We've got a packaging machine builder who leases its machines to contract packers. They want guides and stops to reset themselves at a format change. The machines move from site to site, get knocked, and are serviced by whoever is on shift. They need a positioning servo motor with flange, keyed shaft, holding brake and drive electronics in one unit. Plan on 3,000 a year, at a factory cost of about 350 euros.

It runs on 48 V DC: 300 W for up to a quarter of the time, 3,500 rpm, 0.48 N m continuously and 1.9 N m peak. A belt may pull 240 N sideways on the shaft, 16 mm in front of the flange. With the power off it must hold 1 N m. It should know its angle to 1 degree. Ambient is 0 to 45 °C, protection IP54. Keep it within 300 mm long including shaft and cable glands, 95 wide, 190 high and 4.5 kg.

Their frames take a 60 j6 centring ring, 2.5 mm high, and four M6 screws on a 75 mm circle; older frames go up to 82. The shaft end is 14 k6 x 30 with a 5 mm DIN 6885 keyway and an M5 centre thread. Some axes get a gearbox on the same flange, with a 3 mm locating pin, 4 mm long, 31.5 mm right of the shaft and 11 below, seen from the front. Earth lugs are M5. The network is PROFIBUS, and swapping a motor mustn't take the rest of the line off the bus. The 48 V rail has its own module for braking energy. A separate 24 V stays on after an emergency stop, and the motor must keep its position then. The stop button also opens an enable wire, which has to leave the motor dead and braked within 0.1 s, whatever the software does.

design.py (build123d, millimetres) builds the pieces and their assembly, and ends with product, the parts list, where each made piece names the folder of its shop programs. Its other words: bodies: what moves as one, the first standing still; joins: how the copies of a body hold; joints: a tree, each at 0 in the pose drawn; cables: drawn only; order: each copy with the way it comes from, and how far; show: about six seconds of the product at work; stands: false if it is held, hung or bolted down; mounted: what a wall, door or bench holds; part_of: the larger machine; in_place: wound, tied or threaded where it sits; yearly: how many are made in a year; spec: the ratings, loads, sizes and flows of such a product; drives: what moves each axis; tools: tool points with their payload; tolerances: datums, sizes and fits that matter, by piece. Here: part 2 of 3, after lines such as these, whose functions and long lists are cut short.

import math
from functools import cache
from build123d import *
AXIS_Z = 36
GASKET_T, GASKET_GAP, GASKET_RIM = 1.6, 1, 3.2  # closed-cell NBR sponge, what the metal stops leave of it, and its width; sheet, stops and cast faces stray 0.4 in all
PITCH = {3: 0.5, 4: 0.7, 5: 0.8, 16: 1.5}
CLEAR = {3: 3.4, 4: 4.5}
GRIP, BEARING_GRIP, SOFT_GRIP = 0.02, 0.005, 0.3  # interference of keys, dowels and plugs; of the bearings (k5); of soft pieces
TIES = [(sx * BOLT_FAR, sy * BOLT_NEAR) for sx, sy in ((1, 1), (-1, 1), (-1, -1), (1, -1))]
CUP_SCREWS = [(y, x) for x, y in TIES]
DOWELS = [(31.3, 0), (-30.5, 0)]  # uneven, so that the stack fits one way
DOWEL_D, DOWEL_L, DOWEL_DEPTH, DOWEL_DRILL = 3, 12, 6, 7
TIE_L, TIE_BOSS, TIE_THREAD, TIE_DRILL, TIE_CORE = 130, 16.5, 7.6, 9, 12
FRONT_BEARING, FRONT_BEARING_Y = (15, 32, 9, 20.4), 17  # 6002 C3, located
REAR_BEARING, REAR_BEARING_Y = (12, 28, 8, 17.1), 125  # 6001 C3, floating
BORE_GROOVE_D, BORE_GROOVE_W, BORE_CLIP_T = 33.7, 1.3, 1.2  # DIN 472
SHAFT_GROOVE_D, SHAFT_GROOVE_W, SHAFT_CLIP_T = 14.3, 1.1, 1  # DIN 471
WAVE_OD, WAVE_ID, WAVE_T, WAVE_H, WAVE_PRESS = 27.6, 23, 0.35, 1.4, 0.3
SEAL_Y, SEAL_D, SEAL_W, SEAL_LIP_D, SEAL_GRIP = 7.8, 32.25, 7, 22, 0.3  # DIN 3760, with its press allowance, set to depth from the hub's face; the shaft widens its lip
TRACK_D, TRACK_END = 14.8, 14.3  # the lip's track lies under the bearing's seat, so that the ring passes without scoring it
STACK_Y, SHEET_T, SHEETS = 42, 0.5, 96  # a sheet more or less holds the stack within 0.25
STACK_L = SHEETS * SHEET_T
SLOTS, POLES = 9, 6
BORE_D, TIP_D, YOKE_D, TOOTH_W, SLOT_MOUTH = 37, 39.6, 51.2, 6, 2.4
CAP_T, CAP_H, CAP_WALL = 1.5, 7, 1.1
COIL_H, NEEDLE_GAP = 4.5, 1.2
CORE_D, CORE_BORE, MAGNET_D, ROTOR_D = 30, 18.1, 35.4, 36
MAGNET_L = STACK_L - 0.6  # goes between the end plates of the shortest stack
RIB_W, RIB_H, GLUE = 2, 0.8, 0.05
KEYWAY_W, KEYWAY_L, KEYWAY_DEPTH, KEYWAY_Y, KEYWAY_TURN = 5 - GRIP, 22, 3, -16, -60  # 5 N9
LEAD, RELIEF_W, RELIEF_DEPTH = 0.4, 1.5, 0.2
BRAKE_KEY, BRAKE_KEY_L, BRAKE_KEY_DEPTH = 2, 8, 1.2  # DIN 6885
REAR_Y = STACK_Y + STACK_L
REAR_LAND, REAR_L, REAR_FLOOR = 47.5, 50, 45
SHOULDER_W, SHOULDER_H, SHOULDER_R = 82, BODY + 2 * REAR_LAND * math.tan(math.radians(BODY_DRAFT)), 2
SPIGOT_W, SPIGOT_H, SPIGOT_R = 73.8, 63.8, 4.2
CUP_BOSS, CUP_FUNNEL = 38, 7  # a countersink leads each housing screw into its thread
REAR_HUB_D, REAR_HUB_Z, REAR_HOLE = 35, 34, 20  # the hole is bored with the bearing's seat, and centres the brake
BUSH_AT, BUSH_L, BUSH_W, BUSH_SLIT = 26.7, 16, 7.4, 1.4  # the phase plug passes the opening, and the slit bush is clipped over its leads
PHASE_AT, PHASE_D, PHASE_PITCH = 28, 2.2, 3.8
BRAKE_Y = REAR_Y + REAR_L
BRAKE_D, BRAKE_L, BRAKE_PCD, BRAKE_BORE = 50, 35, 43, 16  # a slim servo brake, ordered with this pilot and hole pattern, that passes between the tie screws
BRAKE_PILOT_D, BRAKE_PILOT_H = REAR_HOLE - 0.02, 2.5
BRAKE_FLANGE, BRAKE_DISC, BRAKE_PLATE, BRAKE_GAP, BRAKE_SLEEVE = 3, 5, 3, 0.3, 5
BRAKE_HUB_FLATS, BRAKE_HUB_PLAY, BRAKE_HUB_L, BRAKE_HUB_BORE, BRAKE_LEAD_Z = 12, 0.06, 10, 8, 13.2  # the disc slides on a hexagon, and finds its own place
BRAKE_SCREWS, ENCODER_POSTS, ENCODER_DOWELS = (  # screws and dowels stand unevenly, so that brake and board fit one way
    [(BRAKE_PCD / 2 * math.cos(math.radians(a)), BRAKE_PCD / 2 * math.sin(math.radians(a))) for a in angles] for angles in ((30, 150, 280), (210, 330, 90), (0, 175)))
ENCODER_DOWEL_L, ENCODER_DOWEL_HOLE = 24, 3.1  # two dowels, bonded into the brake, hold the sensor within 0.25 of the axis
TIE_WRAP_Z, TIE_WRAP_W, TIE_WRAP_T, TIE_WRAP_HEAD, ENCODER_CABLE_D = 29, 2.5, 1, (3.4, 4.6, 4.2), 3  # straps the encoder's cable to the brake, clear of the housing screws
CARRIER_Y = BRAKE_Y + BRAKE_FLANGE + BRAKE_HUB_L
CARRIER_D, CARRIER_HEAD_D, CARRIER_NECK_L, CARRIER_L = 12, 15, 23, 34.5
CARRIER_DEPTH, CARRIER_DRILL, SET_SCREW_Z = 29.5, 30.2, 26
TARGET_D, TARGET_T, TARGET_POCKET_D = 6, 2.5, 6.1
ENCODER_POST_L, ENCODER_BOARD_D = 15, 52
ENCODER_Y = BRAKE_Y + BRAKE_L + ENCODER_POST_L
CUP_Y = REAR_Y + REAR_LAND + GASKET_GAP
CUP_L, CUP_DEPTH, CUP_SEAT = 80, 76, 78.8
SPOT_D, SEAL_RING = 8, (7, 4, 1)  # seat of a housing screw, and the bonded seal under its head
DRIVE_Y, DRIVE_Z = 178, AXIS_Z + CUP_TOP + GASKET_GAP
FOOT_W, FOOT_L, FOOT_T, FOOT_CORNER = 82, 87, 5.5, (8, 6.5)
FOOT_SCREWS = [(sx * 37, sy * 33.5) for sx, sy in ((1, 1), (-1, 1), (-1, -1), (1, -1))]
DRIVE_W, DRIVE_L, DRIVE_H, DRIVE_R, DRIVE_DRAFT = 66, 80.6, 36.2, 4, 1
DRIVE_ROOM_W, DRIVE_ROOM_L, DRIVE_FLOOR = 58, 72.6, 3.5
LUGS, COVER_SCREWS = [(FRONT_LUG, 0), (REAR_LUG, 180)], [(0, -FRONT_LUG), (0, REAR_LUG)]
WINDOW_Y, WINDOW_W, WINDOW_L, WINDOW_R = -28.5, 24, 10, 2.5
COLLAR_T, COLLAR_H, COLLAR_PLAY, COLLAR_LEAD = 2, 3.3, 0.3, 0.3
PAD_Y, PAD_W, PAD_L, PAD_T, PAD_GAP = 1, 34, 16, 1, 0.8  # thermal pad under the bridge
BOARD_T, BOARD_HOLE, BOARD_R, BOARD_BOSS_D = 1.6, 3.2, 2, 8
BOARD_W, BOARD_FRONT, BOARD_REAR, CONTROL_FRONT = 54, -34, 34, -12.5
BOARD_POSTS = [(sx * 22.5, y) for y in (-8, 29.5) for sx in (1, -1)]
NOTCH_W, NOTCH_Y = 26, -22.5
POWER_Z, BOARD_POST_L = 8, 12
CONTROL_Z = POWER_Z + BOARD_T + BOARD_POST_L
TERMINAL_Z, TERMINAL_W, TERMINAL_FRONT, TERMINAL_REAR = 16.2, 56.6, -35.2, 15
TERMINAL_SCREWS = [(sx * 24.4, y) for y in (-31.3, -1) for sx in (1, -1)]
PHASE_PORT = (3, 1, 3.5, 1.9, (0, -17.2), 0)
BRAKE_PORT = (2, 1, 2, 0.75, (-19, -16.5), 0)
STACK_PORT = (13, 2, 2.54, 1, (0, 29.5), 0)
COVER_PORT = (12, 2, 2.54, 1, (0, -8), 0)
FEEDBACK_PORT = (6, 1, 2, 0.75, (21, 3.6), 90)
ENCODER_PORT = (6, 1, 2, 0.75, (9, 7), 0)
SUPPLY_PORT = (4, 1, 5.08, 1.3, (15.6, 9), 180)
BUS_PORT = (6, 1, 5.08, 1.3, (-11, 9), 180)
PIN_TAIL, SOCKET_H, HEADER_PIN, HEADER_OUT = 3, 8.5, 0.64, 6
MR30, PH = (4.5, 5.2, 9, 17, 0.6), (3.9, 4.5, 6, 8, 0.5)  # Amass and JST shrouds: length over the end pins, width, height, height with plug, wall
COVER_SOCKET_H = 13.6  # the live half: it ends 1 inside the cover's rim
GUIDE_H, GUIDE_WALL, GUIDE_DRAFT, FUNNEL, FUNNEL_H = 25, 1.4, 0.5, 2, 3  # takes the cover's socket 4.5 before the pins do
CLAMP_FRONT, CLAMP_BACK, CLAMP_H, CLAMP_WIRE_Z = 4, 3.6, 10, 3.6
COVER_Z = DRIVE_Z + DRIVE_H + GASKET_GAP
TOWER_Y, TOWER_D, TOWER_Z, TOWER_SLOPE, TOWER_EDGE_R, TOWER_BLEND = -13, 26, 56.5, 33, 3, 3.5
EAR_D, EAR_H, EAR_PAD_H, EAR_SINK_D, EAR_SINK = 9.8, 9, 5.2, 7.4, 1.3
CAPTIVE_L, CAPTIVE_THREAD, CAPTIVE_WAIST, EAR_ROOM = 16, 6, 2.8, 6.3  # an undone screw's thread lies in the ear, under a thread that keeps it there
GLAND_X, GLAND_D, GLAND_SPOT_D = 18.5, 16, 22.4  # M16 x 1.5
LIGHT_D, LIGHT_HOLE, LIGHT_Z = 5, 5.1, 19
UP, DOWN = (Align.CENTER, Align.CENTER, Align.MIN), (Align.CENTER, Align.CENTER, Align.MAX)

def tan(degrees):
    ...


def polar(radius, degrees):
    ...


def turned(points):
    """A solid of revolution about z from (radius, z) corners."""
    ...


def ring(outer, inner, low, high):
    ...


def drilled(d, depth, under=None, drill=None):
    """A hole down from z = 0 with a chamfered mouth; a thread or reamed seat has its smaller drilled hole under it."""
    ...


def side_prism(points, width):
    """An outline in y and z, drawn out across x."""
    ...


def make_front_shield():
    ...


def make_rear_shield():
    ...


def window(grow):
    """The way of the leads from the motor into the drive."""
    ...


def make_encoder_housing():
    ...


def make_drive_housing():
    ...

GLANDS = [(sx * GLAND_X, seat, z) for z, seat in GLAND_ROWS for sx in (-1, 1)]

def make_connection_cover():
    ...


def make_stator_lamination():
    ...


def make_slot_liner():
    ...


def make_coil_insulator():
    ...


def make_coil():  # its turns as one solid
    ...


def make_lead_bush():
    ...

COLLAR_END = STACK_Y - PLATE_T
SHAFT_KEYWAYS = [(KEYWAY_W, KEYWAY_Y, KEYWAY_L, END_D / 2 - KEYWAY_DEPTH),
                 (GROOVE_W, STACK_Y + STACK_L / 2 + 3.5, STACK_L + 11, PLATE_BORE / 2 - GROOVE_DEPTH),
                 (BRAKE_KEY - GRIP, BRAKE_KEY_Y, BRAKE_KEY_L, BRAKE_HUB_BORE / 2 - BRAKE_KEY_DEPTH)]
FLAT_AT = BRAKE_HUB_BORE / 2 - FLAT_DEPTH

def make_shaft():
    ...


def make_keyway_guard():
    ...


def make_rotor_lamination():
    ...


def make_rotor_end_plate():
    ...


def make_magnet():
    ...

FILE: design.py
def make_rotor_bandage():  # in one with the resin that fills it out beside the crowns
    with BuildPart() as bandage:
        add(ring(ROTOR_D, CORE_D + 4 * RIB_H, -MAGNET_L / 2, MAGNET_L / 2))
        with PolarLocations(0, POLES):
            add(make_magnet(), mode=Mode.SUBTRACT)
    return bandage.part


def carrier_outline():
    neck, head = CARRIER_D / 2, CARRIER_HEAD_D / 2
    return [(neck - LEAD, 0), (neck, LEAD), (neck, CARRIER_NECK_L - head + neck), (head, CARRIER_NECK_L), (head, CARRIER_L - LEAD), (head - LEAD, CARRIER_L)]


def make_encoder_hub():
    bore, pocket = BRAKE_HUB_BORE / 2, TARGET_POCKET_D / 2
    with BuildPart() as hub:
        add(turned([(0, CARRIER_DRILL), (bore - 0.1, CARRIER_DRILL), (bore - 0.1, CARRIER_DEPTH), (bore, CARRIER_DEPTH), (bore, LEAD), (bore + LEAD, 0), *carrier_outline(),
                    (pocket, CARRIER_L), (pocket, CARRIER_L - TARGET_T), (0, CARRIER_L - TARGET_T)]))
        with Locations(Location((0, 0, SET_SCREW_Z), (-90, 0, 0))):
            Cylinder(1.5, CARRIER_HEAD_D, align=UP, mode=Mode.SUBTRACT)
    return hub.part


# ---------------------------------------------------------------- gaskets, pad and guides


def make_motor_gasket():
    with BuildPart() as gasket:
        with BuildSketch():
            RectangleRounded(SPIGOT_W + 2 * GASKET_RIM, SPIGOT_H + 2 * GASKET_RIM, SHOULDER_R)
            RectangleRounded(SPIGOT_W + 0.1, SPIGOT_H + 0.1, SPIGOT_R, mode=Mode.SUBTRACT)
        extrude(amount=GASKET_T)
    return gasket.part


def make_foot_gasket():
    width, length, strip = DRIVE_W - 0.4, CUP_L - 1, COLLAR_T + GASKET_RIM
    with BuildPart() as gasket:
        with BuildSketch():
            RectangleRounded(width, length, 3)
            with BuildSketch(mode=Mode.SUBTRACT) as opening:
                Rectangle(width - 2 * GASKET_RIM, length - 2 * GASKET_RIM)
                with Locations((0, WINDOW_Y)):  # a strip round the collar locates the frame
                    Rectangle(WINDOW_W + 2 * strip, WINDOW_L + 2 * strip, mode=Mode.SUBTRACT)
                fillet(opening.vertices(), 2)
            with Locations((0, WINDOW_Y)):
                add(window(COLLAR_T + 0.1), mode=Mode.SUBTRACT)
        extrude(amount=GASKET_T)
    return gasket.part


def make_cover_gasket():
    with BuildPart() as gasket:
        with BuildSketch():
            RectangleRounded(DRIVE_ROOM_W + 2 * GASKET_RIM, DRIVE_ROOM_L + 2 * GASKET_RIM, 3.5)
            RectangleRounded(DRIVE_ROOM_W, DRIVE_ROOM_L, 2.5, mode=Mode.SUBTRACT)
        extrude(amount=GASKET_T)
    return gasket.part


def make_thermal_pad():
    with BuildPart() as pad:
        with BuildSketch():
            RectangleRounded(PAD_W, PAD_L, 1.5)
        extrude(amount=PAD_T)
    return pad.part


LIGHT_L = TOWER_Z - LIGHT_Z


def make_light_guide():
    with BuildPart() as rod:
        Cylinder(LIGHT_D / 2, LIGHT_L + LIGHT_D, align=UP)
        split(bisect_by=Plane((0, 0, LIGHT_L), z_dir=(0, tan(TOWER_SLOPE), 1)), keep=Keep.BOTTOM)
    return rod.part


def guide_shaft(wall):
    """The plug guide's bore, or with a wall its outside: it widens a little from the header up, and ends in a funnel."""
    poles, rows, pitch = COVER_PORT[:3]
    throat = GUIDE_H - FUNNEL_H
    with BuildPart() as shaft:
        for z, flare in ((0, 0), (throat, throat * tan(GUIDE_DRAFT)), (GUIDE_H, throat * tan(GUIDE_DRAFT) + FUNNEL)):
            with BuildSketch(Plane.XY.offset(z)) as section:
                Rectangle(poles * pitch + 2 * (GLUE + flare + wall), rows * pitch + 2 * (GLUE + flare + wall))
                if wall:
                    fillet(section.vertices(), wall)
        loft(ruled=True)
    return shaft.part


def make_plug_guide():
    with BuildPart() as guide:
        add(guide_shaft(GUIDE_WALL))
        add(guide_shaft(0), mode=Mode.SUBTRACT)
    return guide.part


# ---------------------------------------------------------------- boards


def pins_of(port):
    poles, rows, pitch = port[:3]
    return [((k - (poles - 1) / 2) * pitch, (r - (rows - 1) / 2) * pitch) for k in range(poles) for r in range(rows)]


def seat_of(port, z=0.0):
    return Location((*port[4], z), (0, 0, port[5]))


def bare_board(corners, screws, ports, dowels=()):
    with BuildPart() as board:
        with BuildSketch() as outline:
            if corners:
                Polygon(*corners, align=None)
                fillet(outline.vertices(), BOARD_R)
            else:
                Circle(ENCODER_BOARD_D / 2)
            with Locations(*screws):
                Circle((CLEAR[3] if dowels else BOARD_HOLE) / 2, mode=Mode.SUBTRACT)
            for dowel in dowels:
                with Locations(dowel):
                    Circle(ENCODER_DOWEL_HOLE / 2, mode=Mode.SUBTRACT)
            for port in ports:
                with Locations(seat_of(port)), Locations(*pins_of(port)):
                    Circle(port[3] / 2, mode=Mode.SUBTRACT)
        extrude(amount=BOARD_T)
    return board.part


def oblong(width, front, rear):
    return [(width / 2, front), (width / 2, rear), (-width / 2, rear), (-width / 2, front)]


def make_power_board():
    notch = [(-NOTCH_W / 2, BOARD_FRONT), (-NOTCH_W / 2, NOTCH_Y), (NOTCH_W / 2, NOTCH_Y), (NOTCH_W / 2, BOARD_FRONT)]
    return bare_board(oblong(BOARD_W, BOARD_FRONT, BOARD_REAR) + notch, BOARD_POSTS, [PHASE_PORT, BRAKE_PORT, STACK_PORT])


def make_control_board():
    return bare_board(oblong(BOARD_W, CONTROL_FRONT, BOARD_REAR), BOARD_POSTS, [STACK_PORT, COVER_PORT, FEEDBACK_PORT])


def make_terminal_board():
    return bare_board(oblong(TERMINAL_W, TERMINAL_FRONT, TERMINAL_REAR), TERMINAL_SCREWS, [COVER_PORT, SUPPLY_PORT, BUS_PORT])


ENCODER_HOLES = [(-x, y) for x, y in ENCODER_DOWELS]  # the board faces the brake


def make_encoder_board():
    return bare_board(None, ENCODER_POSTS, [ENCODER_PORT], ENCODER_HOLES)


# ---------------------------------------------------------------- bought pieces


def tails(port):
    with BuildPart() as pins:
        with Locations(*pins_of(port)):
            Cylinder(port[3] / 2 - 0.04, PIN_TAIL, align=DOWN)
    return pins.part


def plug_section(port, shroud, grip=0.0):
    """What lies inside a shroud, with the rib that keys it."""
    over, wide, _, _, wall = shroud
    with BuildSketch() as section:
        Rectangle((port[0] - 1) * port[2] + over - 2 * wall + grip, wide - 2 * wall + grip)
        Rectangle(port[2], wide / 2, align=(Align.CENTER, Align.MIN))
    return section.sketch


def make_wire_socket(port, shroud):
    over, wide, high, _, wall = shroud
    with BuildPart() as socket:
        Box((port[0] - 1) * port[2] + over, wide, high, align=UP)
        with BuildSketch(Plane.XY.offset(3 * wall)):
            add(plug_section(port, shroud))
        extrude(amount=high, mode=Mode.SUBTRACT)
        add(tails(port))
    return socket.part


def make_wire_plug(port, shroud):
    over, wide, high, top, wall = shroud
    with BuildPart() as plug:
        with BuildSketch(Plane.XY.offset(3 * wall)):
            add(plug_section(port, shroud, GRIP))
        extrude(amount=top - 3 * wall)
        with Locations((0, 0, top)):
            Box((port[0] - 1) * port[2] + over, wide, top - high - wall, align=DOWN)
    return plug.part


def make_pin_header(port, bar):
    with BuildPart() as header:
        Box(port[0] * port[2], port[1] * port[2], bar, align=UP)
        with Locations(*pins_of(port)):
            Box(HEADER_PIN, HEADER_PIN, bar + HEADER_OUT, align=UP)
        add(tails(port))
    return header.part


def make_pin_socket(port, high):
    with BuildPart() as socket:
        Box(port[0] * port[2], port[1] * port[2], high, align=UP)
        with Locations(*[(x, y, high) for x, y in pins_of(port)]):
            Box(0.9, 0.9, HEADER_OUT + 0.5, align=DOWN, mode=Mode.SUBTRACT)
        chamfer([edge for mouth in socket.faces().sort_by(Axis.Z)[-1].inner_wires() for edge in mouth.edges()], 0.4)
        add(tails(port))
    return socket.part


def make_terminal_block(port):
    with BuildPart() as block:
        add(side_prism([(-CLAMP_FRONT, 0), (CLAMP_BACK, 0), (CLAMP_BACK, 6.4), (CLAMP_BACK - 0.4, CLAMP_H), (1.4 - CLAMP_FRONT, CLAMP_H), (-CLAMP_FRONT, 6.4)], port[0] * port[2]))
        with Locations(*[(x, -CLAMP_FRONT, CLAMP_WIRE_Z) for x, _ in pins_of(port)]):
            Box(3.2, 2 * CLAMP_FRONT, 3.2, mode=Mode.SUBTRACT)
        with Locations(*[(x, 0, CLAMP_H) for x, _ in pins_of(port)]):
            Cylinder(1.9, 1.8, align=DOWN, mode=Mode.SUBTRACT)
            Box(3.6, 0.6, 2.6, align=DOWN, mode=Mode.SUBTRACT)
        add(tails(port))
    return block.part


def hexagon(flats, low, high):
    with BuildPart() as bar:
        with BuildSketch(Plane.XY.offset(low)):
            RegularPolygon(flats / 2, 6, major_radius=False)
        extrude(amount=high - low)
    return bar.part


def shank(d, length):
    return [(0, -length), (d / 2 - 0.12 * d, -length), (d / 2, 0.12 * d - length), (d / 2, 0)]


def make_cap_screw(d, length):  # ISO 4762
    head, key = {3: (5.5, 2.5), 4: (7, 3)}[d]
    with BuildPart() as screw:
        add(turned([*shank(d, length), (head / 2, 0), (head / 2, 0.9 * d), (head / 2 - 0.1 * d, d), (0, d)]))
        add(hexagon(key, 0.45 * d, d), mode=Mode.SUBTRACT)
    return screw.part


def make_captive_screw():  # ISO 4762 with a waisted shank to DIN 7964
    with BuildPart() as screw:
        add(make_cap_screw(4, CAPTIVE_L))
        add(ring(5, CAPTIVE_WAIST, CAPTIVE_THREAD - CAPTIVE_L, 0), mode=Mode.SUBTRACT)
    return screw.part


def make_board_screw():  # ISO 7045 M3x6
    with BuildPart() as screw:
        add(turned([*shank(3, 6), (2.8, 0), (2.8, 1.1), (2.4, 1.9), (1.6, 2.4), (0, 2.4)]))
        with Locations((0, 0, 2.4)), PolarLocations(0, 2, angular_range=180):
            Box(3, 0.7, 1.4, align=DOWN, mode=Mode.SUBTRACT)
    return screw.part


def make_set_screw():  # ISO 4026 M3x4
    with BuildPart() as screw:
        add(turned([*shank(3, 4), (0, 0)]))
        add(hexagon(1.5, -2, 0), mode=Mode.SUBTRACT)
    return screw.part


def make_standoff(length):
    with BuildPart() as standoff:
        add(turned([(0, 0), (2.8, 0), (3.25, 0.44), (3.25, length - 0.44), (2.8, length), (0, length)]))
        add(hexagon(5.5, 0, length), rotation=(0, 0, 30), mode=Mode.INTERSECT)
        add(turned([(0, -6), (1.2, -6), (1.5, -5.7), (1.5, -0.75), (1.18, -0.75), (1.18, 0), (0, 0)]))
        with Locations((0, 0, length)):
            Cylinder(1.5, 6, align=DOWN, mode=Mode.SUBTRACT)
    return standoff.part


def make_seal_ring():  # steel ring and lip as one
    return ring(*SEAL_RING[:2], 0, SEAL_RING[2])


def make_dowel(length):  # ISO 2338
    r = DOWEL_D / 2
    return turned([(0, 0), (r - 0.3, 0), (r, 0.3), (r, length - 0.3), (r - 0.3, length), (0, length)])


def make_cable_tie():
    r, top = BRAKE_D / 2, (BRAKE_D + ENCODER_CABLE_D) / 2
    lean = math.degrees(math.asin((r - ENCODER_CABLE_D / 2) / top))
    with BuildPart() as tie:
        for grow, mode in ((TIE_WRAP_T, Mode.ADD), (0, Mode.SUBTRACT)):
            (x, y), (u, v) = polar(r + grow, lean), polar(ENCODER_CABLE_D / 2 + grow, lean)
            with BuildSketch():
                with BuildLine():
                    ThreePointArc((-x, y), (0, -r - grow), (x, y))
                    Line((x, y), (u, top + v))
                    ThreePointArc((u, top + v), (0, top + ENCODER_CABLE_D / 2 + grow), (-u, top + v))
                    Line((-u, top + v), (-x, y))
                make_face()
            extrude(amount=TIE_WRAP_W / 2, both=True, mode=mode)
        with Locations((r, 0)):
            Box(*TIE_WRAP_HEAD, align=(Align.MIN, Align.CENTER, Align.CENTER))
    return tie.part


def make_brake_key():  # DIN 6885 A
    with BuildPart() as key:
        with BuildSketch():
            SlotOverall(BRAKE_KEY_L, BRAKE_KEY)
        extrude(amount=BRAKE_KEY)
        chamfer(key.edges().filter_by(Plane.XY), 0.2)
    return key.part


def raceway(radius, width):
    return [(radius, width / 2 - 2), (radius - 0.8, width / 2 - 1), (radius - 0.8, width / 2 + 1), (radius, width / 2 + 2)]


def make_inner_ring(bearing):
    bore, _, width, land = bearing
    r, c = bore / 2, 0.3
    return turned([(r + c, 0), (land / 2, 0), *raceway(land / 2, width), (land / 2, width), (r + c, width), (r, width - c), (r, c)])


def make_outer_ring(bearing):  # in one with its balls and seals
    _, outside, width, land = bearing
    r, c, lip, rim = outside / 2, 0.3, land / 2 + 0.02, outside / 2 - 2.5
    return turned([(lip, c), (rim, c), (rim, 0), (r - c, 0), (r, c), (r, width - c), (r - c, width), (rim, width), (rim, width - c), (lip, width - c), *raceway(lip, width)[::-1]])


def make_bore_circlip():  # DIN 472 32 x 1.2
    outer, wide, lug_h, hole, gap = BORE_GROOVE_D / 2, 3.2, 5.4, 2.5, 6.6
    reach, across = outer - lug_h + hole, gap / 2 + hole
    turn = math.asin(across / reach)
    with BuildPart() as clip:
        with BuildSketch() as flat:
            Circle(outer + wide)
            with Locations((0, -0.2 * wide)):
                Circle(outer - 0.8 * wide, mode=Mode.SUBTRACT)
            with Locations(Rot(0, 0, math.degrees(turn))), Locations((-gap / 4, -outer)):
                Rectangle(2 * hole + gap / 2, 2 * lug_h)
            mirror(about=Plane.YZ)
            Circle(outer, mode=Mode.INTERSECT)
            Rectangle(gap, 2 * outer, align=(Align.CENTER, Align.MAX), mode=Mode.SUBTRACT)
            fillet(flat.vertices(), 0.2 * wide)
            with Locations(*[(side * across, -reach * math.cos(turn)) for side in (-1, 1)]):
                Circle(hole / 2, mode=Mode.SUBTRACT)
        extrude(amount=BORE_CLIP_T)
    return clip.part


def make_shaft_circlip():  # DIN 471 15 x 1
    inner, wide, lug_h, lug_w, hole, gap = SHAFT_GROOVE_D / 2, 2.2, 3.6, 3.4, 1.7, 3.3
    across = gap / 2 + lug_w / 2
    with BuildPart() as clip:
        with BuildSketch() as flat:
            with Locations((0, 0.2 * wide)):
                Circle(inner + 0.8 * wide)
            with Locations((-across, -0.6 * inner), (across, -0.6 * inner)):
                Rectangle(lug_w, inner + lug_h, align=(Align.CENTER, Align.MAX))
            Circle(inner + lug_h, mode=Mode.INTERSECT)
            Circle(inner, mode=Mode.SUBTRACT)
            Rectangle(gap, inner + 2 * lug_h, align=(Align.CENTER, Align.MAX), mode=Mode.SUBTRACT)
            fillet(flat.vertices(), 0.15 * wide)
            down = math.sqrt((inner + lug_h - hole) ** 2 - across**2)
            with Locations((-across, -down), (across, -down)):
                Circle(hole / 2, mode=Mode.SUBTRACT)
        extrude(amount=SHAFT_CLIP_T)
    return clip.part


def make_wave_washer():
    wave = (WAVE_H + WAVE_PRESS - WAVE_T) / 2
    rims = [Edge.make_spline([(*polar(d / 2, a), wave + wave * math.cos(math.radians(3 * a))) for a in range(0, 360, 10)], periodic=True) for d in (WAVE_ID, WAVE_OD)]
    with BuildPart() as washer:
        extrude(Face.make_surface_from_curves(*rims), amount=WAVE_T, dir=(0, 0, 1))
    return washer.part


def make_seal_case():  # in one with its steel insert
    r, lip = SEAL_D / 2, SEAL_LIP_D / 2
    return turned([(lip, 0), (r - 0.4, 0), (r, 0.4), (r, SEAL_W - 0.6), (r - 0.3, SEAL_W), (r - 1, SEAL_W), (r - 1, 1), (lip, 1)])


def make_seal_lip():
    r, lip = TRACK_D / 2, SEAL_LIP_D / 2
    return turned([(lip, 0), (lip, 1), (lip + 1.5, 1), (lip + 1.5, 1.8), (r + 2.2, 2), (r + 1.8, 3), (r + 2.6, 4.2), (r + 2.6, 5.8), (r + 1.4, 6.2), (r - SEAL_GRIP, 5), (r + 1.3, 1.8),
                   (r, 0.7), (r, 0.3), (r + 1.2, 0.5), (r + 1.5, 0), (lip - 1, 0), (lip - 0.8, 0.5), (lip - 0.2, 0.5)])


BRAKE_COIL_Z = BRAKE_FLANGE + BRAKE_DISC + BRAKE_PLATE + BRAKE_GAP


def make_brake_body():
    with BuildPart() as body:
        add(ring(BRAKE_D, BRAKE_BORE, BRAKE_COIL_Z, BRAKE_L))
        chamfer(body.faces().sort_by(Axis.Z)[-1].outer_wire().edges(), 0.5)
        add(ring(BRAKE_D, BRAKE_BORE, 0, BRAKE_FLANGE))
        add(ring(BRAKE_PILOT_D, BRAKE_BORE, -BRAKE_PILOT_H, 0))
        chamfer(body.faces().sort_by(Axis.Z)[0].outer_wire().edges(), LEAD)
        with Locations(*BRAKE_SCREWS):
            Cylinder(BRAKE_SLEEVE / 2, BRAKE_COIL_Z + 1, align=UP)
            Cylinder(1.6, BRAKE_L, align=UP, mode=Mode.SUBTRACT)
        with Locations(*[(x, y, BRAKE_L) for x, y in ENCODER_POSTS]):
            Cylinder(1.5, 8, align=DOWN, mode=Mode.SUBTRACT)
        with Locations(*[(x, y, BRAKE_L) for x, y in ENCODER_DOWELS]):
            add(drilled(DOWEL_D + GRIP, DOWEL_DEPTH), mode=Mode.SUBTRACT)
    return body.part


def make_brake_armature():
    with BuildPart() as plate:
        add(ring(BRAKE_D - 1, BRAKE_BORE, BRAKE_COIL_Z - BRAKE_PLATE, BRAKE_COIL_Z))
        with Locations(*BRAKE_SCREWS):
            Cylinder(BRAKE_SLEEVE / 2 + 0.2, BRAKE_L, align=UP, mode=Mode.SUBTRACT)
    return plate.part


def make_brake_disc():
    with BuildPart() as disc:
        add(ring(BRAKE_PCD - BRAKE_SLEEVE - 2, 0, BRAKE_FLANGE + BRAKE_GAP / 2, BRAKE_FLANGE + BRAKE_DISC + BRAKE_GAP / 2))
        add(hexagon(BRAKE_HUB_FLATS + BRAKE_HUB_PLAY, 0, BRAKE_L), rotation=(0, 0, 30), mode=Mode.SUBTRACT)
    return disc.part


def make_brake_hub():
    with BuildPart() as hub:
        add(hexagon(BRAKE_HUB_FLATS, BRAKE_FLANGE, BRAKE_FLANGE + BRAKE_HUB_L), rotation=(0, 0, 30))
        Cylinder(BRAKE_HUB_BORE / 2, BRAKE_L, align=UP, mode=Mode.SUBTRACT)
        Box(BRAKE_KEY, BRAKE_HUB_BORE / 2 + 1, BRAKE_L, align=(Align.CENTER, Align.MIN, Align.MIN), mode=Mode.SUBTRACT)
    return hub.part


def make_encoder_magnet():
    r = TARGET_D / 2
    return turned([(0, 0), (r - 0.15, 0), (r, 0.15), (r, TARGET_T - 0.15), (r - 0.15, TARGET_T), (0, TARGET_T)])


GLAND_H, GLAND_THREAD, GLAND_BORE, FIELD_CABLE_D = 21, 6, 10, 8


def make_gland_seal():
    return ring(GLAND_BORE + 2, FIELD_CABLE_D - 0.4, 7, GLAND_H - 3)


def make_cable_gland():  # in one with its cap nut, O-ring and the spring that bonds the cable's screen
    r, bore = GLAND_D / 2, GLAND_BORE / 2
    with BuildPart() as gland:
        add(hexagon(18, 0, 5))
        add(hexagon(18, 6, 13.5))
        add(turned([(0, -GLAND_THREAD), (r - 0.7, -GLAND_THREAD), (r, 0.7 - GLAND_THREAD), (r, 13), (8.6, 13), (8.6, 16), (7.8, 19), (5.8, GLAND_H), (0, GLAND_H)]))
        Cylinder(bore, 3 * GLAND_H, mode=Mode.SUBTRACT)
        add(make_gland_seal(), mode=Mode.SUBTRACT)
    return gland.part


def make_blanking_plug():  # in one with its O-ring
    r = GLAND_D / 2
    with BuildPart() as plug:
        add(turned([(0, -GLAND_THREAD), (r - 0.7, -GLAND_THREAD), (r, 0.7 - GLAND_THREAD), (r, 0), (10, 0), (10, 2.2), (9.2, 3), (0, 3)]))
        add(hexagon(8, -3, 3), mode=Mode.SUBTRACT)
    return plug.part


# ---------------------------------------------------------------- places


def on_axis(y, turn=0.0):
    return Location(Plane((0, y, AXIS_Z), x_dir=(-1, 0, 0), z_dir=(0, 1, 0))) * Rot(0, 0, turn)


def on_rotor(y, turn=0.0):
    return on_axis(y, KEYWAY_TURN + turn)


def in_keyway(keyway):
    return on_rotor(keyway[1]) * Location(Plane((0, keyway[3], 0), x_dir=(0, 0, 1), z_dir=(0, 1, 0)))


def at(place, x=0.0, y=0.0, z=0.0):
    return [round(v, 2) for v in (place * Pos(x, y, z)).position]


OVER = Rot(0, 180, 0)
SQUEEZE = (GASKET_T - GASKET_GAP) / 2  # gaskets are drawn at their free thickness, and reach into the faces that squeeze them
STACK_MIDDLE = STACK_Y + STACK_L / 2
CUP = Pos(0, CUP_Y, AXIS_Z)
DRIVE = Pos(0, DRIVE_Y, DRIVE_Z)
COVER = Pos(0, DRIVE_Y, COVER_Z)
POWER = DRIVE * Pos(0, 0, POWER_Z)
CONTROL = DRIVE * Pos(0, 0, CONTROL_Z)
TERMINAL = COVER * Pos(0, 0, TERMINAL_Z) * OVER
ENCODER = on_axis(ENCODER_Y + BOARD_T) * OVER
PHASE_SEAT, BRAKE_SEAT = POWER * seat_of(PHASE_PORT, BOARD_T), POWER * seat_of(BRAKE_PORT, BOARD_T)
FEEDBACK_SEAT, ENCODER_SEAT = CONTROL * seat_of(FEEDBACK_PORT, BOARD_T), ENCODER * seat_of(ENCODER_PORT) * OVER
SUPPLY_SEAT, BUS_SEAT = TERMINAL * seat_of(SUPPLY_PORT, BOARD_T), TERMINAL * seat_of(BUS_PORT, BOARD_T)
GLAND_SEATS = [COVER * Location(place, (-90, 0, 0)) for place in GLANDS]
HEADER_BAR = COVER_Z + TERMINAL_Z - BOARD_T - (DRIVE_Z + CONTROL_Z + BOARD_T) - COVER_SOCKET_H - 0.5

if __name__ == "__main__":
    stator_sheet, rotor_sheet, liner, insulator, coil = make_stator_lamination(), make_rotor_lamination(), make_slot_liner(), make_coil_insulator(), make_coil()
    magnet, end_plate, dowel, board_screw = make_magnet(), make_rotor_end_plate(), make_dowel(DOWEL_L), make_board_screw()
    tie_screw, cup_screw, foot_screw, brake_screw = (make_cap_screw(*size) for size in ((4, TIE_L), (4, 90), (4, 12), (3, 40)))
    cover_screw, encoder_dowel = make_captive_screw(), make_dowel(ENCODER_DOWEL_L)
    board_post, encoder_post, gland, blank = make_standoff(BOARD_POST_L), make_standoff(ENCODER_POST_L), make_cable_gland(), make_blanking_plug()
    signal_socket, signal_plug = make_wire_socket(ENCODER_PORT, PH), make_wire_plug(ENCODER_PORT, PH)
    assembly = Compound(children=[
        on_axis(0) * make_front_shield(),  # Front shield-1
        on_axis(FRONT_BEARING_Y) * make_outer_ring(FRONT_BEARING),  # Front bearing outer ring-1
        on_axis(FRONT_BEARING_Y - BORE_CLIP_T) * make_bore_circlip(),  # Bore circlip-1
        on_axis(SEAL_Y) * make_seal_case(),  # Shaft seal case-1
        on_axis(SEAL_Y) * make_seal_lip(),  # Shaft seal lip-1
        *[on_axis(face - DOWEL_L / 2) * Pos(x, y) * dowel for face in (STACK_Y, REAR_Y) for x, y in DOWELS],  # Dowel
        *[on_axis(STACK_Y + k * SHEET_T) * stator_sheet for k in range(SHEETS)],  # Stator lamination
        *[on_axis(STACK_MIDDLE, (k + 0.5) * 360 / SLOTS) * liner for k in range(SLOTS)],  # Slot liner
        on_axis(STACK_Y) * Rot(180, 0, 0) * insulator,  # Coil insulator-1
        on_axis(REAR_Y) * insulator,  # Coil insulator-2
        *[on_axis(STACK_MIDDLE, k * 360 / SLOTS) * coil for k in range(SLOTS)],  # Stator coil
        on_axis(REAR_Y) * make_rear_shield(),  # Rear shield-1
        on_axis(REAR_BEARING_Y) * make_outer_ring(REAR_BEARING),  # Rear bearing outer ring-1
        on_axis(REAR_BEARING_Y + REAR_BEARING[2] - WAVE_PRESS / 2) * make_wave_washer(),  # Wave washer-1
        on_axis(BRAKE_Y) * Pos(0, BUSH_AT) * make_lead_bush(),  # Lead bush-1
        *[on_axis(BRAKE_Y) * Pos(x, y) * tie_screw for x, y in TIES],  # Tie screw
        on_rotor(0) * make_shaft(),  # Shaft-1
        in_keyway(SHAFT_KEYWAYS[0]) * make_keyway_guard(),  # Keyway guard-1

        on_rotor(FRONT_BEARING_Y) * make_inner_ring(FRONT_BEARING),  # Front bearing inner ring-1
        on_rotor(FRONT_BEARING_Y - SHAFT_CLIP_T) * make_shaft_circlip(),  # Shaft circlip-1
        *[on_rotor(y) * end_plate for y in (COLLAR_END, REAR_Y)],  # Rotor end plate
        *[on_rotor(STACK_Y + k * SHEET_T) * rotor_sheet for k in range(SHEETS)],  # Rotor lamination
        *[on_rotor(STACK_MIDDLE, k * 360 / POLES) * magnet for k in range(POLES)],  # Rotor magnet
        on_rotor(STACK_MIDDLE) * make_rotor_bandage(),  # Rotor bandage-1
        on_rotor(REAR_BEARING_Y) * make_inner_ring(REAR_BEARING),  # Rear bearing inner ring-1
        in_keyway(SHAFT_KEYWAYS[2]) * make_brake_key(),  # Brake key-1
        on_rotor(BRAKE_Y) * make_brake_hub(),  # Brake hub-1
        on_rotor(BRAKE_Y) * make_brake_disc(),  # Brake disc-1
        on_axis(BRAKE_Y) * make_brake_body(),  # Brake body-1
        on_axis(BRAKE_Y) * make_brake_armature(),  # Brake armature-1
        *[on_axis(BRAKE_Y + BRAKE_L) * Pos(x, y) * brake_screw for x, y in BRAKE_SCREWS],  # Brake screw
        on_rotor(CARRIER_Y) * make_encoder_hub(),  # Encoder hub-1
        on_rotor(CARRIER_Y + SET_SCREW_Z) * Location((0, FLAT_AT + 4, 0), (-90, 0, 0)) * make_set_screw(),  # Hub set screw-1
        on_rotor(CARRIER_Y + CARRIER_L - TARGET_T) * make_encoder_magnet(),  # Encoder magnet-1
        *[on_axis(BRAKE_Y + BRAKE_L) * Pos(x, y) * encoder_post for x, y in ENCODER_POSTS],  # Encoder standoff
        *[on_axis(BRAKE_Y + BRAKE_L - DOWEL_DEPTH) * Pos(x, y) * encoder_dowel for x, y in ENCODER_DOWELS],  # Encoder dowel
        on_axis(BRAKE_Y + TIE_WRAP_Z) * make_cable_tie(),  # Cable tie-1
        ENCODER * make_encoder_board(),  # Encoder board-1
        *[on_axis(ENCODER_Y + BOARD_T) * Pos(x, y) * board_screw for x, y in ENCODER_POSTS],  # Board screw
        *[seat * signal_socket for seat in (ENCODER_SEAT, FEEDBACK_SEAT)],  # Encoder socket
        *[seat * signal_plug for seat in (ENCODER_SEAT, FEEDBACK_SEAT)],  # Encoder plug
        on_axis(REAR_Y + REAR_LAND - SQUEEZE) * make_motor_gasket(),  # Motor gasket-1
        CUP * make_encoder_housing(),  # Encoder housing-1
        *[on_axis(CUP_Y + CUP_SEAT) * Pos(x, y) * make_seal_ring() for x, y in CUP_SCREWS],  # Screw seal
        *[on_axis(CUP_Y + CUP_SEAT + SEAL_RING[2]) * Pos(x, y) * cup_screw for x, y in CUP_SCREWS],  # Housing screw
        DRIVE * Pos(0, 0, SQUEEZE / 3 - GASKET_T) * make_foot_gasket(),  # Foot gasket-1
        DRIVE * make_drive_housing(),  # Drive housing-1
        *[DRIVE * Pos(x, y, FOOT_T) * foot_screw for x, y in FOOT_SCREWS],  # Foot screw
        POWER * Pos(0, PAD_Y, -PAD_GAP) * make_thermal_pad(),  # Thermal pad-1
        POWER * make_power_board(),  # Power board-1
        PHASE_SEAT * make_wire_socket(PHASE_PORT, MR30),  # Phase socket-1
        PHASE_SEAT * make_wire_plug(PHASE_PORT, MR30),  # Phase plug-1
        BRAKE_SEAT * make_wire_socket(BRAKE_PORT, PH),  # Brake socket-1
        BRAKE_SEAT * make_wire_plug(BRAKE_PORT, PH),  # Brake plug-1
        POWER * seat_of(STACK_PORT, BOARD_T) * make_pin_header(STACK_PORT, STACK_PORT[2]),  # Stack header-1
        *[POWER * Pos(x, y, BOARD_T) * board_post for x, y in BOARD_POSTS],  # Board standoff
        CONTROL * make_control_board(),  # Control board-1
        CONTROL * seat_of(STACK_PORT) * OVER * make_pin_socket(STACK_PORT, SOCKET_H),  # Stack socket-1
        CONTROL * seat_of(COVER_PORT, BOARD_T) * make_pin_header(COVER_PORT, HEADER_BAR),  # Cover plug-1
        CONTROL * seat_of(COVER_PORT, BOARD_T) * make_plug_guide(),  # Plug guide-1
        *[CONTROL * Pos(x, y, BOARD_T) * board_screw for x, y in BOARD_POSTS],  # Board screw
        COVER * Pos(0, 0, -GASKET_GAP) * make_cover_gasket(),  # Cover gasket-1
        COVER * make_connection_cover(),  # Connection cover-1
        COVER * Pos(0, TOWER_Y, LIGHT_Z) * make_light_guide(),  # Light guide-1
        TERMINAL * make_terminal_board(),  # Terminal board-1
        TERMINAL * seat_of(COVER_PORT, BOARD_T) * make_pin_socket(COVER_PORT, COVER_SOCKET_H),  # Cover socket-1
        SUPPLY_SEAT * make_terminal_block(SUPPLY_PORT),  # Supply terminal block-1
        BUS_SEAT * make_terminal_block(BUS_PORT),  # Bus terminal block-1
        *[TERMINAL * Pos(x, y, BOARD_T) * board_screw for x, y in TERMINAL_SCREWS],  # Board screw
        *[seat * gland for seat in GLAND_SEATS[:2]],  # Cable gland
        *[seat * make_gland_seal() for seat in GLAND_SEATS[:2]],  # Gland seal
        *[seat * blank for seat in GLAND_SEATS[2:]],  # Blanking plug
        *[COVER * Pos(x, y, EAR_H - EAR_SINK) * cover_screw for x, y in COVER_SCREWS],  # Cover screw
    ])

# ---------------------------------------------------------------- product

FRONT, REAR, ABOVE, BELOW = [0, -1, 0], [0, 1, 0], [0, 0, 1], [0, 0, -1]


def copies(name, count, first=1):
    return [f"{name}-{k}" for k in range(first, first + count)]


def put(names, way=None, travel=0):
    step = {"put": [names] if isinstance(names, str) else names}
    return {**step, "from": way, "travel": travel} if way else step


def way(place, x, y, z):
    return [round(b - a, 3) for a, b in zip((place * Pos(0, 0, 0)).position, (place * Pos(x, y, z)).position)]


def made(name, material, finish, **more):
    return {name: {"folder": name.lower().replace(" ", "_"), "material": material, "finish": finish, **more}}


def bought(name, what, material, finish, grams, **more):
    return {name: {"bought": what, "material": material, "finish": finish, "grams": grams, **more}}


def thread(male, d, start, end):
    return {"male": male, "d": d, "pitch": PITCH[d], "from": list(start), "to": list(end)}


def standoff(name, length):
    return bought(name, f"male-female hexagon standoff M3 x {length} + 6, 5.5 across flats, brass", "brass", "brass", round(0.22 * length, 1),
                  threads=[thread(True, 3, (0, 0, -0.75), (0, 0, -6)), thread(False, 3, (0, 0, length), (0, 0, length - 6))])


def cable(d, finish, *points):
    return {"d": d, "finish": finish, "through": [["frame", list(place), list(heading)] for place, heading in points]}


COIL_R, COIL_END = (TIP_D + YOKE_D) / 4, REAR_Y + CAP_T + COIL_H
RISER_Y, BEND = DRIVE_Y + WINDOW_Y - 2, 7


def coil_end(k, side):
    return at(on_axis(COIL_END), *polar(COIL_R, k * 360 / SLOTS + 4 * side))


def coil_link(a, side_a, b, side_b, rise):
    """The winding wire from one coil to another, laid round over the coil ends."""
    start, end = a * 360 / SLOTS + 4 * side_a, b * 360 / SLOTS + 4 * side_b
    angles = [start + 18, (start + end) / 2, end - 18] if end - start > 60 else [(start + end) / 2]
    between = [(at(on_axis(COIL_END + rise), *polar(COIL_R - 2, t)), way(on_axis(0, t), 0, 1, 0)) for t in angles]
    return cable(1, "copper", (coil_end(a, side_a), REAR), *between, (coil_end(b, side_b), FRONT))


def phase_lead(k, finish):
    x, z = (k - 2) * PHASE_PITCH, AXIS_Z + PHASE_AT
    plug = at(PHASE_SEAT, (k - 2) * PHASE_PORT[2], 0, MR30[3])
    return cable(PHASE_D, finish, (coil_end(k, -1), REAR), ((x, REAR_Y + REAR_HUB_Z - 2, z), REAR), ((x, BRAKE_Y + 0.5, z), REAR), ((x, RISER_Y, z + BEND), ABOVE),
                 ((plug[0], RISER_Y, plug[2]), ABOVE), ((plug[0], (RISER_Y + plug[1]) / 2, plug[2] + (plug[1] - RISER_Y) / 2), REAR), (plug, BELOW))


def brake_lead(side, finish):
    y, plug = BRAKE_Y + BRAKE_LEAD_Z, at(BRAKE_SEAT, side * BRAKE_PORT[2] / 2, 0, PH[3])
    return cable(1.3, finish, ((side - 4, y, AXIS_Z + math.sqrt((BRAKE_D / 2) ** 2 - (side - 4) ** 2)), ABOVE), ((side - 8, y - 0.5, DRIVE_Z), ABOVE),
                 ((side - 8, y - 0.5, plug[2]), ABOVE), ((side - 13.5, (y + plug[1]) / 2, plug[2] + BEND), (-0.8, 0.6, 0)), (plug, BELOW))


def encoder_cable():
    start, plug = at(ENCODER_SEAT, z=PH[3]), at(FEEDBACK_SEAT, z=PH[3])
    x, y, bend = start[0], DRIVE_Y + WINDOW_Y + 1.5, 3 * ENCODER_CABLE_D + 1
    strapped, high = AXIS_Z + (BRAKE_D + ENCODER_CABLE_D) / 2, AXIS_Z + ENCODER_BOARD_D / 2 + 2
    return cable(ENCODER_CABLE_D, "grey plastic", (start, REAR), ((x / 2, start[1] + (high - start[2]) / 2, (high + start[2]) / 2), (-0.4, 0, 0.9)), ((0, start[1], high), FRONT),
                 ((0, ENCODER_Y, high), FRONT), ((0, BRAKE_Y + TIE_WRAP_Z, strapped), FRONT), ((x / 3, y + bend - 2, strapped + 1), (0.4, -0.85, 0.3)), ((x - 1, y, strapped + bend + 2), ABOVE),
                 ((x - 1, y, plug[2] - 4), ABOVE), ((plug[0] - 4, y + bend - 2, plug[2] + bend - 1), (0.55, 0.8, 0.2)), ((plug[0], plug[1] - bend, plug[2] + bend), REAR), (plug, BELOW))


def field_wire(seat, port, pole, gland, offset, d, finish):
    return cable(d, finish, (at(seat, pins_of(port)[pole][0], 0, CLAMP_WIRE_Z), REAR), (at(seat, pins_of(port)[pole][0], -CLAMP_FRONT, CLAMP_WIRE_Z), REAR),
                 (at(gland, *offset, -GLAND_THREAD), REAR), (at(gland, *offset, 1 - GLAND_THREAD), REAR))


def field_cable(gland, finish):
    return cable(FIELD_CABLE_D, finish, (at(gland, z=-GLAND_THREAD), REAR), (at(gland, z=GLAND_H + 2), REAR))


STATOR_SHEETS, ROTOR_SHEETS = copies("Stator lamination", SHEETS), copies("Rotor lamination", SHEETS)
COILS, LINERS, MAGNETS = copies("Stator coil", SLOTS), copies("Slot liner", SLOTS), copies("Rotor magnet", POLES)
BRAKE_NAME = "spring-applied holding brake 1.1 N m, 24 V 8 W, bore 8, 50 x 35, with sliding disc, centring flange and encoder holes"
SEAL_NAME = "rotary shaft seal 15 x 32 x 7, type AS, rubber-covered case, nbr"
GLAND_NAME = "brass EMC cable gland M16 x 1.5 with O-ring, sealing insert and screen contact, cable 5 to 9 mm, IP68"
CAST = "bright cast aluminium"
LOCKED = [("Hub set screw-1", "Encoder hub-1"),
          *zip(copies("Board screw", 11), copies("Encoder standoff", 3) + copies("Board standoff", 4) + ["Connection cover-1"] * 4),
          *[(screw, nut) for name, count, nut in (("Tie screw", 4, "Front shield-1"), ("Brake screw", 3, "Rear shield-1"), ("Encoder standoff", 3, "Brake body-1"),
                                                  ("Foot screw", 4, "Encoder housing-1"), ("Board standoff", 4, "Drive housing-1")) for screw in copies(name, count)]]

product = {
    "name": "Positioning servo motor 300 W with integrated drive",
    "yearly": 3000,
    "pieces": {
        **made("Front shield", "aluminium A380", CAST, threads=[thread(False, 4, (x, y, TIE_BOSS), (x, y, TIE_BOSS - TIE_THREAD)) for x, y in TIES]),
        **made("Rear shield", "aluminium A380", CAST, threads=[thread(False, 4, (x, y, REAR_L), (x, y, CUP_BOSS)) for x, y in CUP_SCREWS]
               + [thread(False, 3, (x, y, REAR_L), (x, y, REAR_FLOOR)) for x, y in BRAKE_SCREWS]),
        **made("Encoder housing", "aluminium A380", CAST),
        **made("Drive housing", "aluminium A380", CAST),
        **made("Connection cover", "aluminium A380", CAST),
        **made("Stator lamination", "electrical steel M400-50A", "brown tarnished steel"),
        **made("Rotor lamination", "electrical steel M400-50A", "grey steel"),
        **made("Coil insulator", "PBT-GF30 V0", "black plastic"),
        **made("Shaft", "steel C45", "bright steel"),
        **made("Keyway guard", "TPE", "#f0b400 plastic"),  # comes out for the key of the user's coupling or pulley
        **made("Rotor end plate", "aluminium 6061-T6", "aluminium"),
        **made("Encoder hub", "brass C360", "brass"),
        **made("Lead bush", "silicone", "black rubber"),
        **made("Motor gasket", "foam", "black rubber"),
        **made("Foot gasket", "foam", "black rubber"),
        **made("Cover gasket", "foam", "grey rubber"),
        **made("Thermal pad", "silicone", "#7fa6c9 rubber"),
        **made("Light guide", "acrylic", "clear"),
        **made("Plug guide", "PBT-GF30 V0", "black plastic"),
        **made("Power board", "FR4", "green plastic"),
        **made("Control board", "FR4", "green plastic"),
        **made("Terminal board", "FR4", "green plastic"),
        **made("Encoder board", "FR4", "green plastic"),
        **bought("Stator coil", "enamelled copper winding wire 0.9, class F, 17 turns", "copper", "copper", 12),
        **bought("Slot liner", "slot liner, aramid paper 0.25", "aramid paper", "#e8dcb0 plastic", 0.3, flexible=True),
        **bought("Rotor magnet", "crowned arc magnet NdFeB N38SH, 13.1 x 2.65 x 47.4, R12 over R15.05", "neodymium magnet", "nickel", 11.9),
        **bought("Rotor bandage", "glass-fibre banding tape 0.3, resin-impregnated", "glass fibre", "#d8c98a plastic", 7),
        **bought("Encoder magnet", "encoder magnet 6 x 2.5, magnetised across, NdFeB N35H", "neodymium magnet", "nickel", 0.5),
        **bought("Front bearing outer ring", "BEARING 6002 2RS C3", "steel", "bright steel", 21), **bought("Front bearing inner ring", "BEARING 6002 2RS C3", "steel", "bright steel", 9),
        **bought("Rear bearing outer ring", "BEARING 6001 2RS C3", "steel", "bright steel", 15), **bought("Rear bearing inner ring", "BEARING 6001 2RS C3", "steel", "bright steel", 6),
        **bought("Bore circlip", "bore circlip DIN 472 32 x 1.2, groove 33.7 x 1.3", "spring steel", "blackened spring steel", 2.3),
        **bought("Shaft circlip", "shaft circlip DIN 471 15 x 1, groove 14.3 x 1.1", "spring steel", "blackened spring steel", 0.7),
        **bought("Wave washer", "wave spring washer for bearing 6001, 27.6 x 23 x 0.35, free height 2.5, 55 N", "spring steel", "bright steel", 0.4, flexible=True),
        **bought("Shaft seal case", SEAL_NAME, "rubber", "#3d342c rubber", 4),
        **bought("Shaft seal lip", SEAL_NAME, "rubber", "black rubber", 1.5),
        **bought("Brake body", BRAKE_NAME, "mild steel S235", "zinc steel", 340, threads=[thread(False, 3, (x, y, BRAKE_L), (x, y, BRAKE_L - 8)) for x, y in ENCODER_POSTS]),
        **bought("Brake armature", BRAKE_NAME, "mild steel S235", "nitrided grey steel", 38),
        **bought("Brake disc", BRAKE_NAME, "aluminium disc with linings", "black linings", 12),
        **bought("Brake hub", BRAKE_NAME, "steel C45", "bright steel", 5.7),
        **bought("Brake key", "parallel key DIN6885 A 2 x 2 x 8, steel C45", "steel C45", "bright steel", 0.24),
        "Dowel": {"bought": "ISO2338 3x12"},
        "Encoder dowel": {"bought": "ISO2338 3x24"},
        **bought("Cable tie", "cable tie 2.5 x 200, heat-stabilised nylon for 125 C, 80 N", "pa66", "white plastic", 0.55, flexible=True),
        **bought("Tie screw", "motor tie bolt M4 x 130, hexagon socket head, steel 8.8, with thread lock", "steel", "zinc steel", 13.8, threads=[thread(True, 4, (0, 0, 20 - TIE_L), (0, 0, -TIE_L))]),
        "Housing screw": {"bought": "ISO4762 M4x90", "finish": "zinc steel"},
        **bought("Screw seal", "bonded seal M4, 4.5 x 7 x 1, self-centring, steel with NBR lip", "steel", "zinc steel", 0.15),
        "Foot screw": {"bought": "ISO4762 M4x12", "finish": "zinc steel"},
        **bought("Cover screw", "captive screw M4 x 16, DIN 7964, hexagon socket head, steel 8.8", "steel", "zinc steel", 2,
                 threads=[thread(True, 4, (0, 0, CAPTIVE_THREAD - CAPTIVE_L), (0, 0, -CAPTIVE_L))]),
        "Brake screw": {"bought": "ISO4762 M3x40"},
        "Board screw": {"bought": "ISO7045 M3x6"},
        "Hub set screw": {"bought": "ISO4026 M3x4"},
        **standoff("Board standoff", BOARD_POST_L),
        **standoff("Encoder standoff", ENCODER_POST_L),
        **bought("Phase socket", "Amass MR30PB-M keyed board connector, 3 poles, 15 A, 30 A peak", "pa66", "yellow plastic", 1.3),
        **bought("Phase plug", "Amass MR30-FB keyed plug with its sheath, 3 poles, 15 A, 30 A peak", "pa66", "yellow plastic", 1.6),
        **bought("Brake socket", "JST PH shrouded header, 2 poles, 2 A", "pa66", "white plastic", 0.15),
        **bought("Brake plug", "JST PH plug housing with contacts, 2 poles, 2 A", "pa66", "white plastic", 0.15),
        **bought("Encoder socket", "JST PH shrouded header, 6 poles, 2 A", "pa66", "white plastic", 0.4),
        **bought("Encoder plug", "JST PH plug housing with contacts, 6 poles, 2 A", "pa66", "white plastic", 0.4),
        **bought("Stack header", "pin header 2x13, 2.54 mm pitch, straight, 3 A a pin", "pbt, glass-filled", "black plastic", 1.5),
        **bought("Stack socket", "pin header, female 2x13, 2.54 mm pitch, 8.5 mm high, 3 A a pin", "pbt, glass-filled", "black plastic", 1.7),
        **bought("Cover socket", "elevated pin header, female 2x12, 2.54 mm pitch, 13.6 mm high, 3 A a pin", "pbt, glass-filled", "black plastic", 3.2),
        **bought("Cover plug", "elevated pin header 2x12, 2.54 mm pitch, 14.5 mm body, 3 A a pin", "pbt, glass-filled", "black plastic", 5),
        **bought("Supply terminal block", "terminal block, 4 poles, pcb 5.08 mm, 2.5 mm2, 300 V, 16 A", "pa66", "green plastic", 3.5),
        **bought("Bus terminal block", "terminal block, 6 poles, pcb 5.08 mm, 2.5 mm2, 300 V, 16 A", "pa66", "green plastic", 5.3),
        **bought("Gland seal", GLAND_NAME, "rubber", "black rubber", 1),
        **bought("Cable gland", GLAND_NAME, "brass", "nickel-plated", 26, threads=[thread(True, GLAND_D, (0, 0, 0), (0, 0, -GLAND_THREAD))]),
        **bought("Blanking plug", "blanking plug M16 x 1.5 with O-ring, nickel-plated brass, IP68", "brass", "nickel-plated", 14, threads=[thread(True, GLAND_D, (0, 0, 0), (0, 0, -GLAND_THREAD))]),
    },
    "bodies": {
        "frame": ["Front shield-1"],
        "rotor": ["Shaft-1", "Keyway guard-1", "Front bearing inner ring-1", "Rear bearing inner ring-1", "Shaft circlip-1", *copies("Rotor end plate", 2), *ROTOR_SHEETS, *MAGNETS,
                  "Rotor bandage-1", "Brake key-1", "Brake hub-1", "Brake disc-1", "Encoder hub-1", "Hub set screw-1", "Encoder magnet-1"],
    },
    "joins": [
        *[[a, b, "glue"] for sheets in (STATOR_SHEETS, ROTOR_SHEETS) for a, b in zip(sheets, sheets[1:])],  # baked bonding varnish
        ["Front shield-1", STATOR_SHEETS[0], "glue"], ["Rear shield-1", STATOR_SHEETS[-1], "glue"],  # anaerobic flange sealant, while the tie screws carry the load
        *[[name, "Coil insulator-2", "glue"] for name in COILS + LINERS],  # impregnating varnish, which bonds them to the stack and the other insulator too
        ["Coil insulator-1", STATOR_SHEETS[0], "glue"], ["Coil insulator-2", STATOR_SHEETS[-1], "glue"],
        *[[name, ROTOR_SHEETS[SHEETS // 2], "glue"] for name in ("Shaft-1", *MAGNETS)],
        *[["Rotor bandage-1", name, "glue"] for name in MAGNETS],
        *[[name, "Shaft-1", "press"] for name in copies("Rotor end plate", 2)],  # shrunk on warm
        *[[name, "Shaft-1", "press"] for name in ("Front bearing inner ring-1", "Rear bearing inner ring-1", "Brake key-1", "Keyway guard-1")],
        ["Shaft circlip-1", "Shaft-1", "snap"], ["Bore circlip-1", "Front shield-1", "snap"], ["Shaft seal case-1", "Front shield-1", "press"],
        *[[name, "Front shield-1", "press"] for name in copies("Dowel", 2)], *[[name, "Rear shield-1", "press"] for name in copies("Dowel", 2, 3)],
        *[[name, "Brake body-1", "glue"] for name in copies("Encoder dowel", 2)], ["Cable tie-1", "Brake body-1", "tie"], ["Plug guide-1", "Cover plug-1", "glue"],
        *[[screw, nut, "glue"] for screw, nut in LOCKED],  # thread lock of medium strength, which a key undoes
        ["Lead bush-1", "Rear shield-1", "press"], ["Encoder magnet-1", "Encoder hub-1", "glue"], ["Light guide-1", "Connection cover-1", "glue"],
        *[[name, "Drive housing-1", "glue"] for name in ("Foot gasket-1", "Cover gasket-1", "Thermal pad-1")],  # each has an adhesive side
        *[[name, board, "solder"] for board, names in (
            ("Encoder board-1", ["Encoder socket-1"]), ("Power board-1", ["Phase socket-1", "Brake socket-1", "Stack header-1"]),
            ("Control board-1", ["Stack socket-1", "Cover plug-1", "Encoder socket-2"]),
            ("Terminal board-1", ["Cover socket-1", "Supply terminal block-1", "Bus terminal block-1"])) for name in names],
        *[[f"{kind} plug-{k}", f"{kind} socket-{k}", "press"] for kind, k in (("Phase", 1), ("Brake", 1), ("Encoder", 1), ("Encoder", 2))],  # held by contact springs and a catch
    ],
    "joints": [{"name": "shaft", "type": "hinge", "on": "frame", "moves": "rotor", "at": [0, FRONT_BEARING_Y + FRONT_BEARING[2] / 2, AXIS_Z], "axis": FRONT}],
    # 51 turns a phase in star: 0.14 N m an ampere, 3.4 A at the rated torque and 13.5 A (19 A at the crest) at the peak; 48 V reach 3,900 rpm, and 3,700 under the rated torque.
    "drives": [{"joint": "shaft", "by": ["Stator coil-1", "Rotor magnet-1"], "rated": 0.48, "peak": 1.9, "speed": 21000, "brake": True}],
    "tools": [{"on": "Shaft-1", "at": [0, KEYWAY_Y, AXIS_Z], "payload_kg": 24}],
    # Rails. 48 V, 5.25 A lasting, 8 A at 300 W and 15 A at the peak: outside supply, left gland, supply terminals 1 and 2, 12 A fuse right behind them,
    #     cover plug and stack header (six pins of 3 A each way), bridge.
    #   Braking energy goes back into this line, as with all units of the kind. The machine has a ballast module for the line (on at 58 V, 600 W peak and 180 W lasting
    #     for each unit) on the drives' side of its contactor. Should that fail, the processor's comparator shuts the bridge at 60 V and the brake closes;
    #     until then a 5 kW suppressor holds the link under 80 V, with capacitors of 80 V and semiconductors of 100 V.
    #   Enable, 24 to 48 V, 30 mA: supply terminal 4, 0.5 A fuse, diode, cover plug, stack header. It is the only source of the next rail.
    #   12 V, 40 mA: converter on the power board; the gate drivers of bridge and brake, and a 3.3 V regulator for the current amplifiers.
    #   Logic feed, 70 mA: from the 48 V or from an outside 24 V at supply terminal 3, each by a 0.5 A fuse and a diode. From it, 3.3 V, 100 mA on the control board
    #     for processor and encoder, and 5 V, 200 mA on the terminal board for the bus driver, which makes its own isolated 5 V; a regulator gives its logic side 3.3 V.
    #   Supply terminals 3 and 4 and the two 24 V terminals bear 58 V either way round.
    # Motor: bridge on the power board, phase plug (15 A, 30 A for a minute), three leads of 1.5 mm2.
    # Brake, 24 V, 0.33 A: pulsed from the 48 V by a low-side switch with freewheel diode on the power board, brake plug, two leads.
    # Encoder: sensor on the encoder board, six-core cable, SPI of the control board.
    # Phase leads, brake leads and the encoder's cable lie on the winding or the brake, and are insulated with ETFE for 150 C.
    # Bus: right gland, which bonds the screen to the cover, bus terminals 3 to 6, isolated driver on the terminal board, cover plug, processor.
    # Two 24 V terminals, each an input or an output: bus terminals 1 and 2, cover plug, control board. An output gives 100 mA from the fused 24 V of supply terminal 3.
    # Phase currents, link voltage and bridge temperature reach the processor through the stack header; it guards the winding by I2t. No fan.
    # Stop: the machine's stop button opens the enable line and its contactor in the 48 V feed. Within 50 ms the 12 V are gone, whatever the firmware does and
    #   however the turning motor feeds the link: the bridge is dead and the brake closes, while the 24 V keep the position.
    "cables": [
        *[phase_lead(k, finish) for k, finish in ((1, "red plastic"), (2, "white plastic"), (3, "black plastic"))],
        *[coil_link(k, 1, k + 3, -1, 5 + 1.5 * (k % 3)) for k in range(1, 7)],
        coil_link(7, 1, 8, 1, 10), coil_link(8, 1, 9, 1, 10),  # star point
        brake_lead(-1, "red plastic"), brake_lead(1, "blue plastic"),
        encoder_cable(),
        field_cable(GLAND_SEATS[0], "grey rubber"), field_cable(GLAND_SEATS[1], "violet plastic"),  # the machine's own cables, as stubs
        *[field_wire(SUPPLY_SEAT, SUPPLY_PORT, pole, GLAND_SEATS[0], offset, 2.6, finish)
          for pole, offset, finish in ((0, (-2, 0), "red plastic"), (1, (0, 2), "blue plastic"), (2, (0, -2), "brown plastic"), (3, (2, 0), "white plastic"))],
        *[field_wire(BUS_SEAT, BUS_PORT, pole, GLAND_SEATS[1], offset, 2.4, finish) for pole, offset, finish in ((4, (-1.4, 0), "green plastic"), (5, (1.4, 0), "red plastic"))],
    ],
    "order": [
        {"group": "stator", "steps": [
            put(STATOR_SHEETS[0]), *[put(name, REAR, 5) for name in STATOR_SHEETS[1:]], put(LINERS, REAR, 55),
            put("Coil insulator-1", FRONT, 10), put("Coil insulator-2", REAR, 10), {"put": COILS, "in_place": "wound"}]},
        {"group": "rotor", "steps": [
            put("Shaft-1"), put("Rotor end plate-1", REAR, 145), *[put(name, REAR, 140) for name in ROTOR_SHEETS], put("Rotor end plate-2", REAR, 95),
            *[put(name, way(on_rotor(0, k * 360 / POLES), 1, 0, 0), 10) for k, name in enumerate(MAGNETS)], {"put": ["Rotor bandage-1"], "in_place": "wound"},
            put(["Rear bearing inner ring-1", "Rear bearing outer ring-1"], REAR, 60)]},
        {"group": "rear shield", "steps": [put("Rear shield-1"), put(copies("Dowel", 2, 3), FRONT, 10), put("Wave washer-1", FRONT, 50)]},  # grease keeps the washer in its seat
        {"group": "encoder hub", "steps": [put("Encoder hub-1"), put("Encoder magnet-1", REAR, 5)]},
        {"group": "encoder board", "steps": [put("Encoder board-1"), put("Encoder socket-1", REAR, 8)]},
        {"group": "drive housing", "steps": [put("Drive housing-1"), put("Foot gasket-1", BELOW, 5)]},
        {"group": "power board", "steps": [put("Power board-1"), put(["Phase socket-1", "Brake socket-1", "Stack header-1"], ABOVE, 8)]},
        {"group": "control board", "steps": [put("Control board-1"), put("Stack socket-1", BELOW, 8), put(["Cover plug-1", "Encoder socket-2"], ABOVE, 8),
                                             put("Plug guide-1", ABOVE, 25)]},
        {"group": "terminal board", "steps": [put("Terminal board-1"), put(["Cover socket-1", "Supply terminal block-1", "Bus terminal block-1"], BELOW, 8)]},
        *[{"group": f"housing screw {k}", "steps": [put(f"Housing screw-{k}"), put(f"Screw seal-{k}", FRONT, 92)]} for k in range(1, 5)],  # the seal's lip keeps it on the screw
        {"group": "cover", "steps": [
            put("Connection cover-1"), put("Light guide-1", ABOVE, 50), *[put([f"Cable gland-{k}", f"Gland seal-{k}"], REAR, 15) for k in (1, 2)], put(copies("Blanking plug", 2), REAR, 15),
            put("@terminal board", BELOW, 25), put(copies("Board screw", 4, 8), BELOW, 30), put(copies("Cover screw", 2), ABOVE, 70)]},
        put("Front shield-1"), put(["Front bearing outer ring-1", "Front bearing inner ring-1"], FRONT, 35), put("Bore circlip-1", FRONT, 25), put(copies("Dowel", 2), REAR, 10),
        put("@rotor", REAR, 80), put("Shaft circlip-1", FRONT, 50), put(["Shaft seal case-1", "Shaft seal lip-1"], FRONT, 50),
        # The stator comes with the phase plug on its leads. The plug goes through the rear shield's opening, and the bush is clipped on behind it.
        put("@stator", REAR, 150), put("@rear shield", REAR, 95), put(copies("Tie screw", 4), REAR, TIE_L + 5), put("Lead bush-1", REAR, 10),
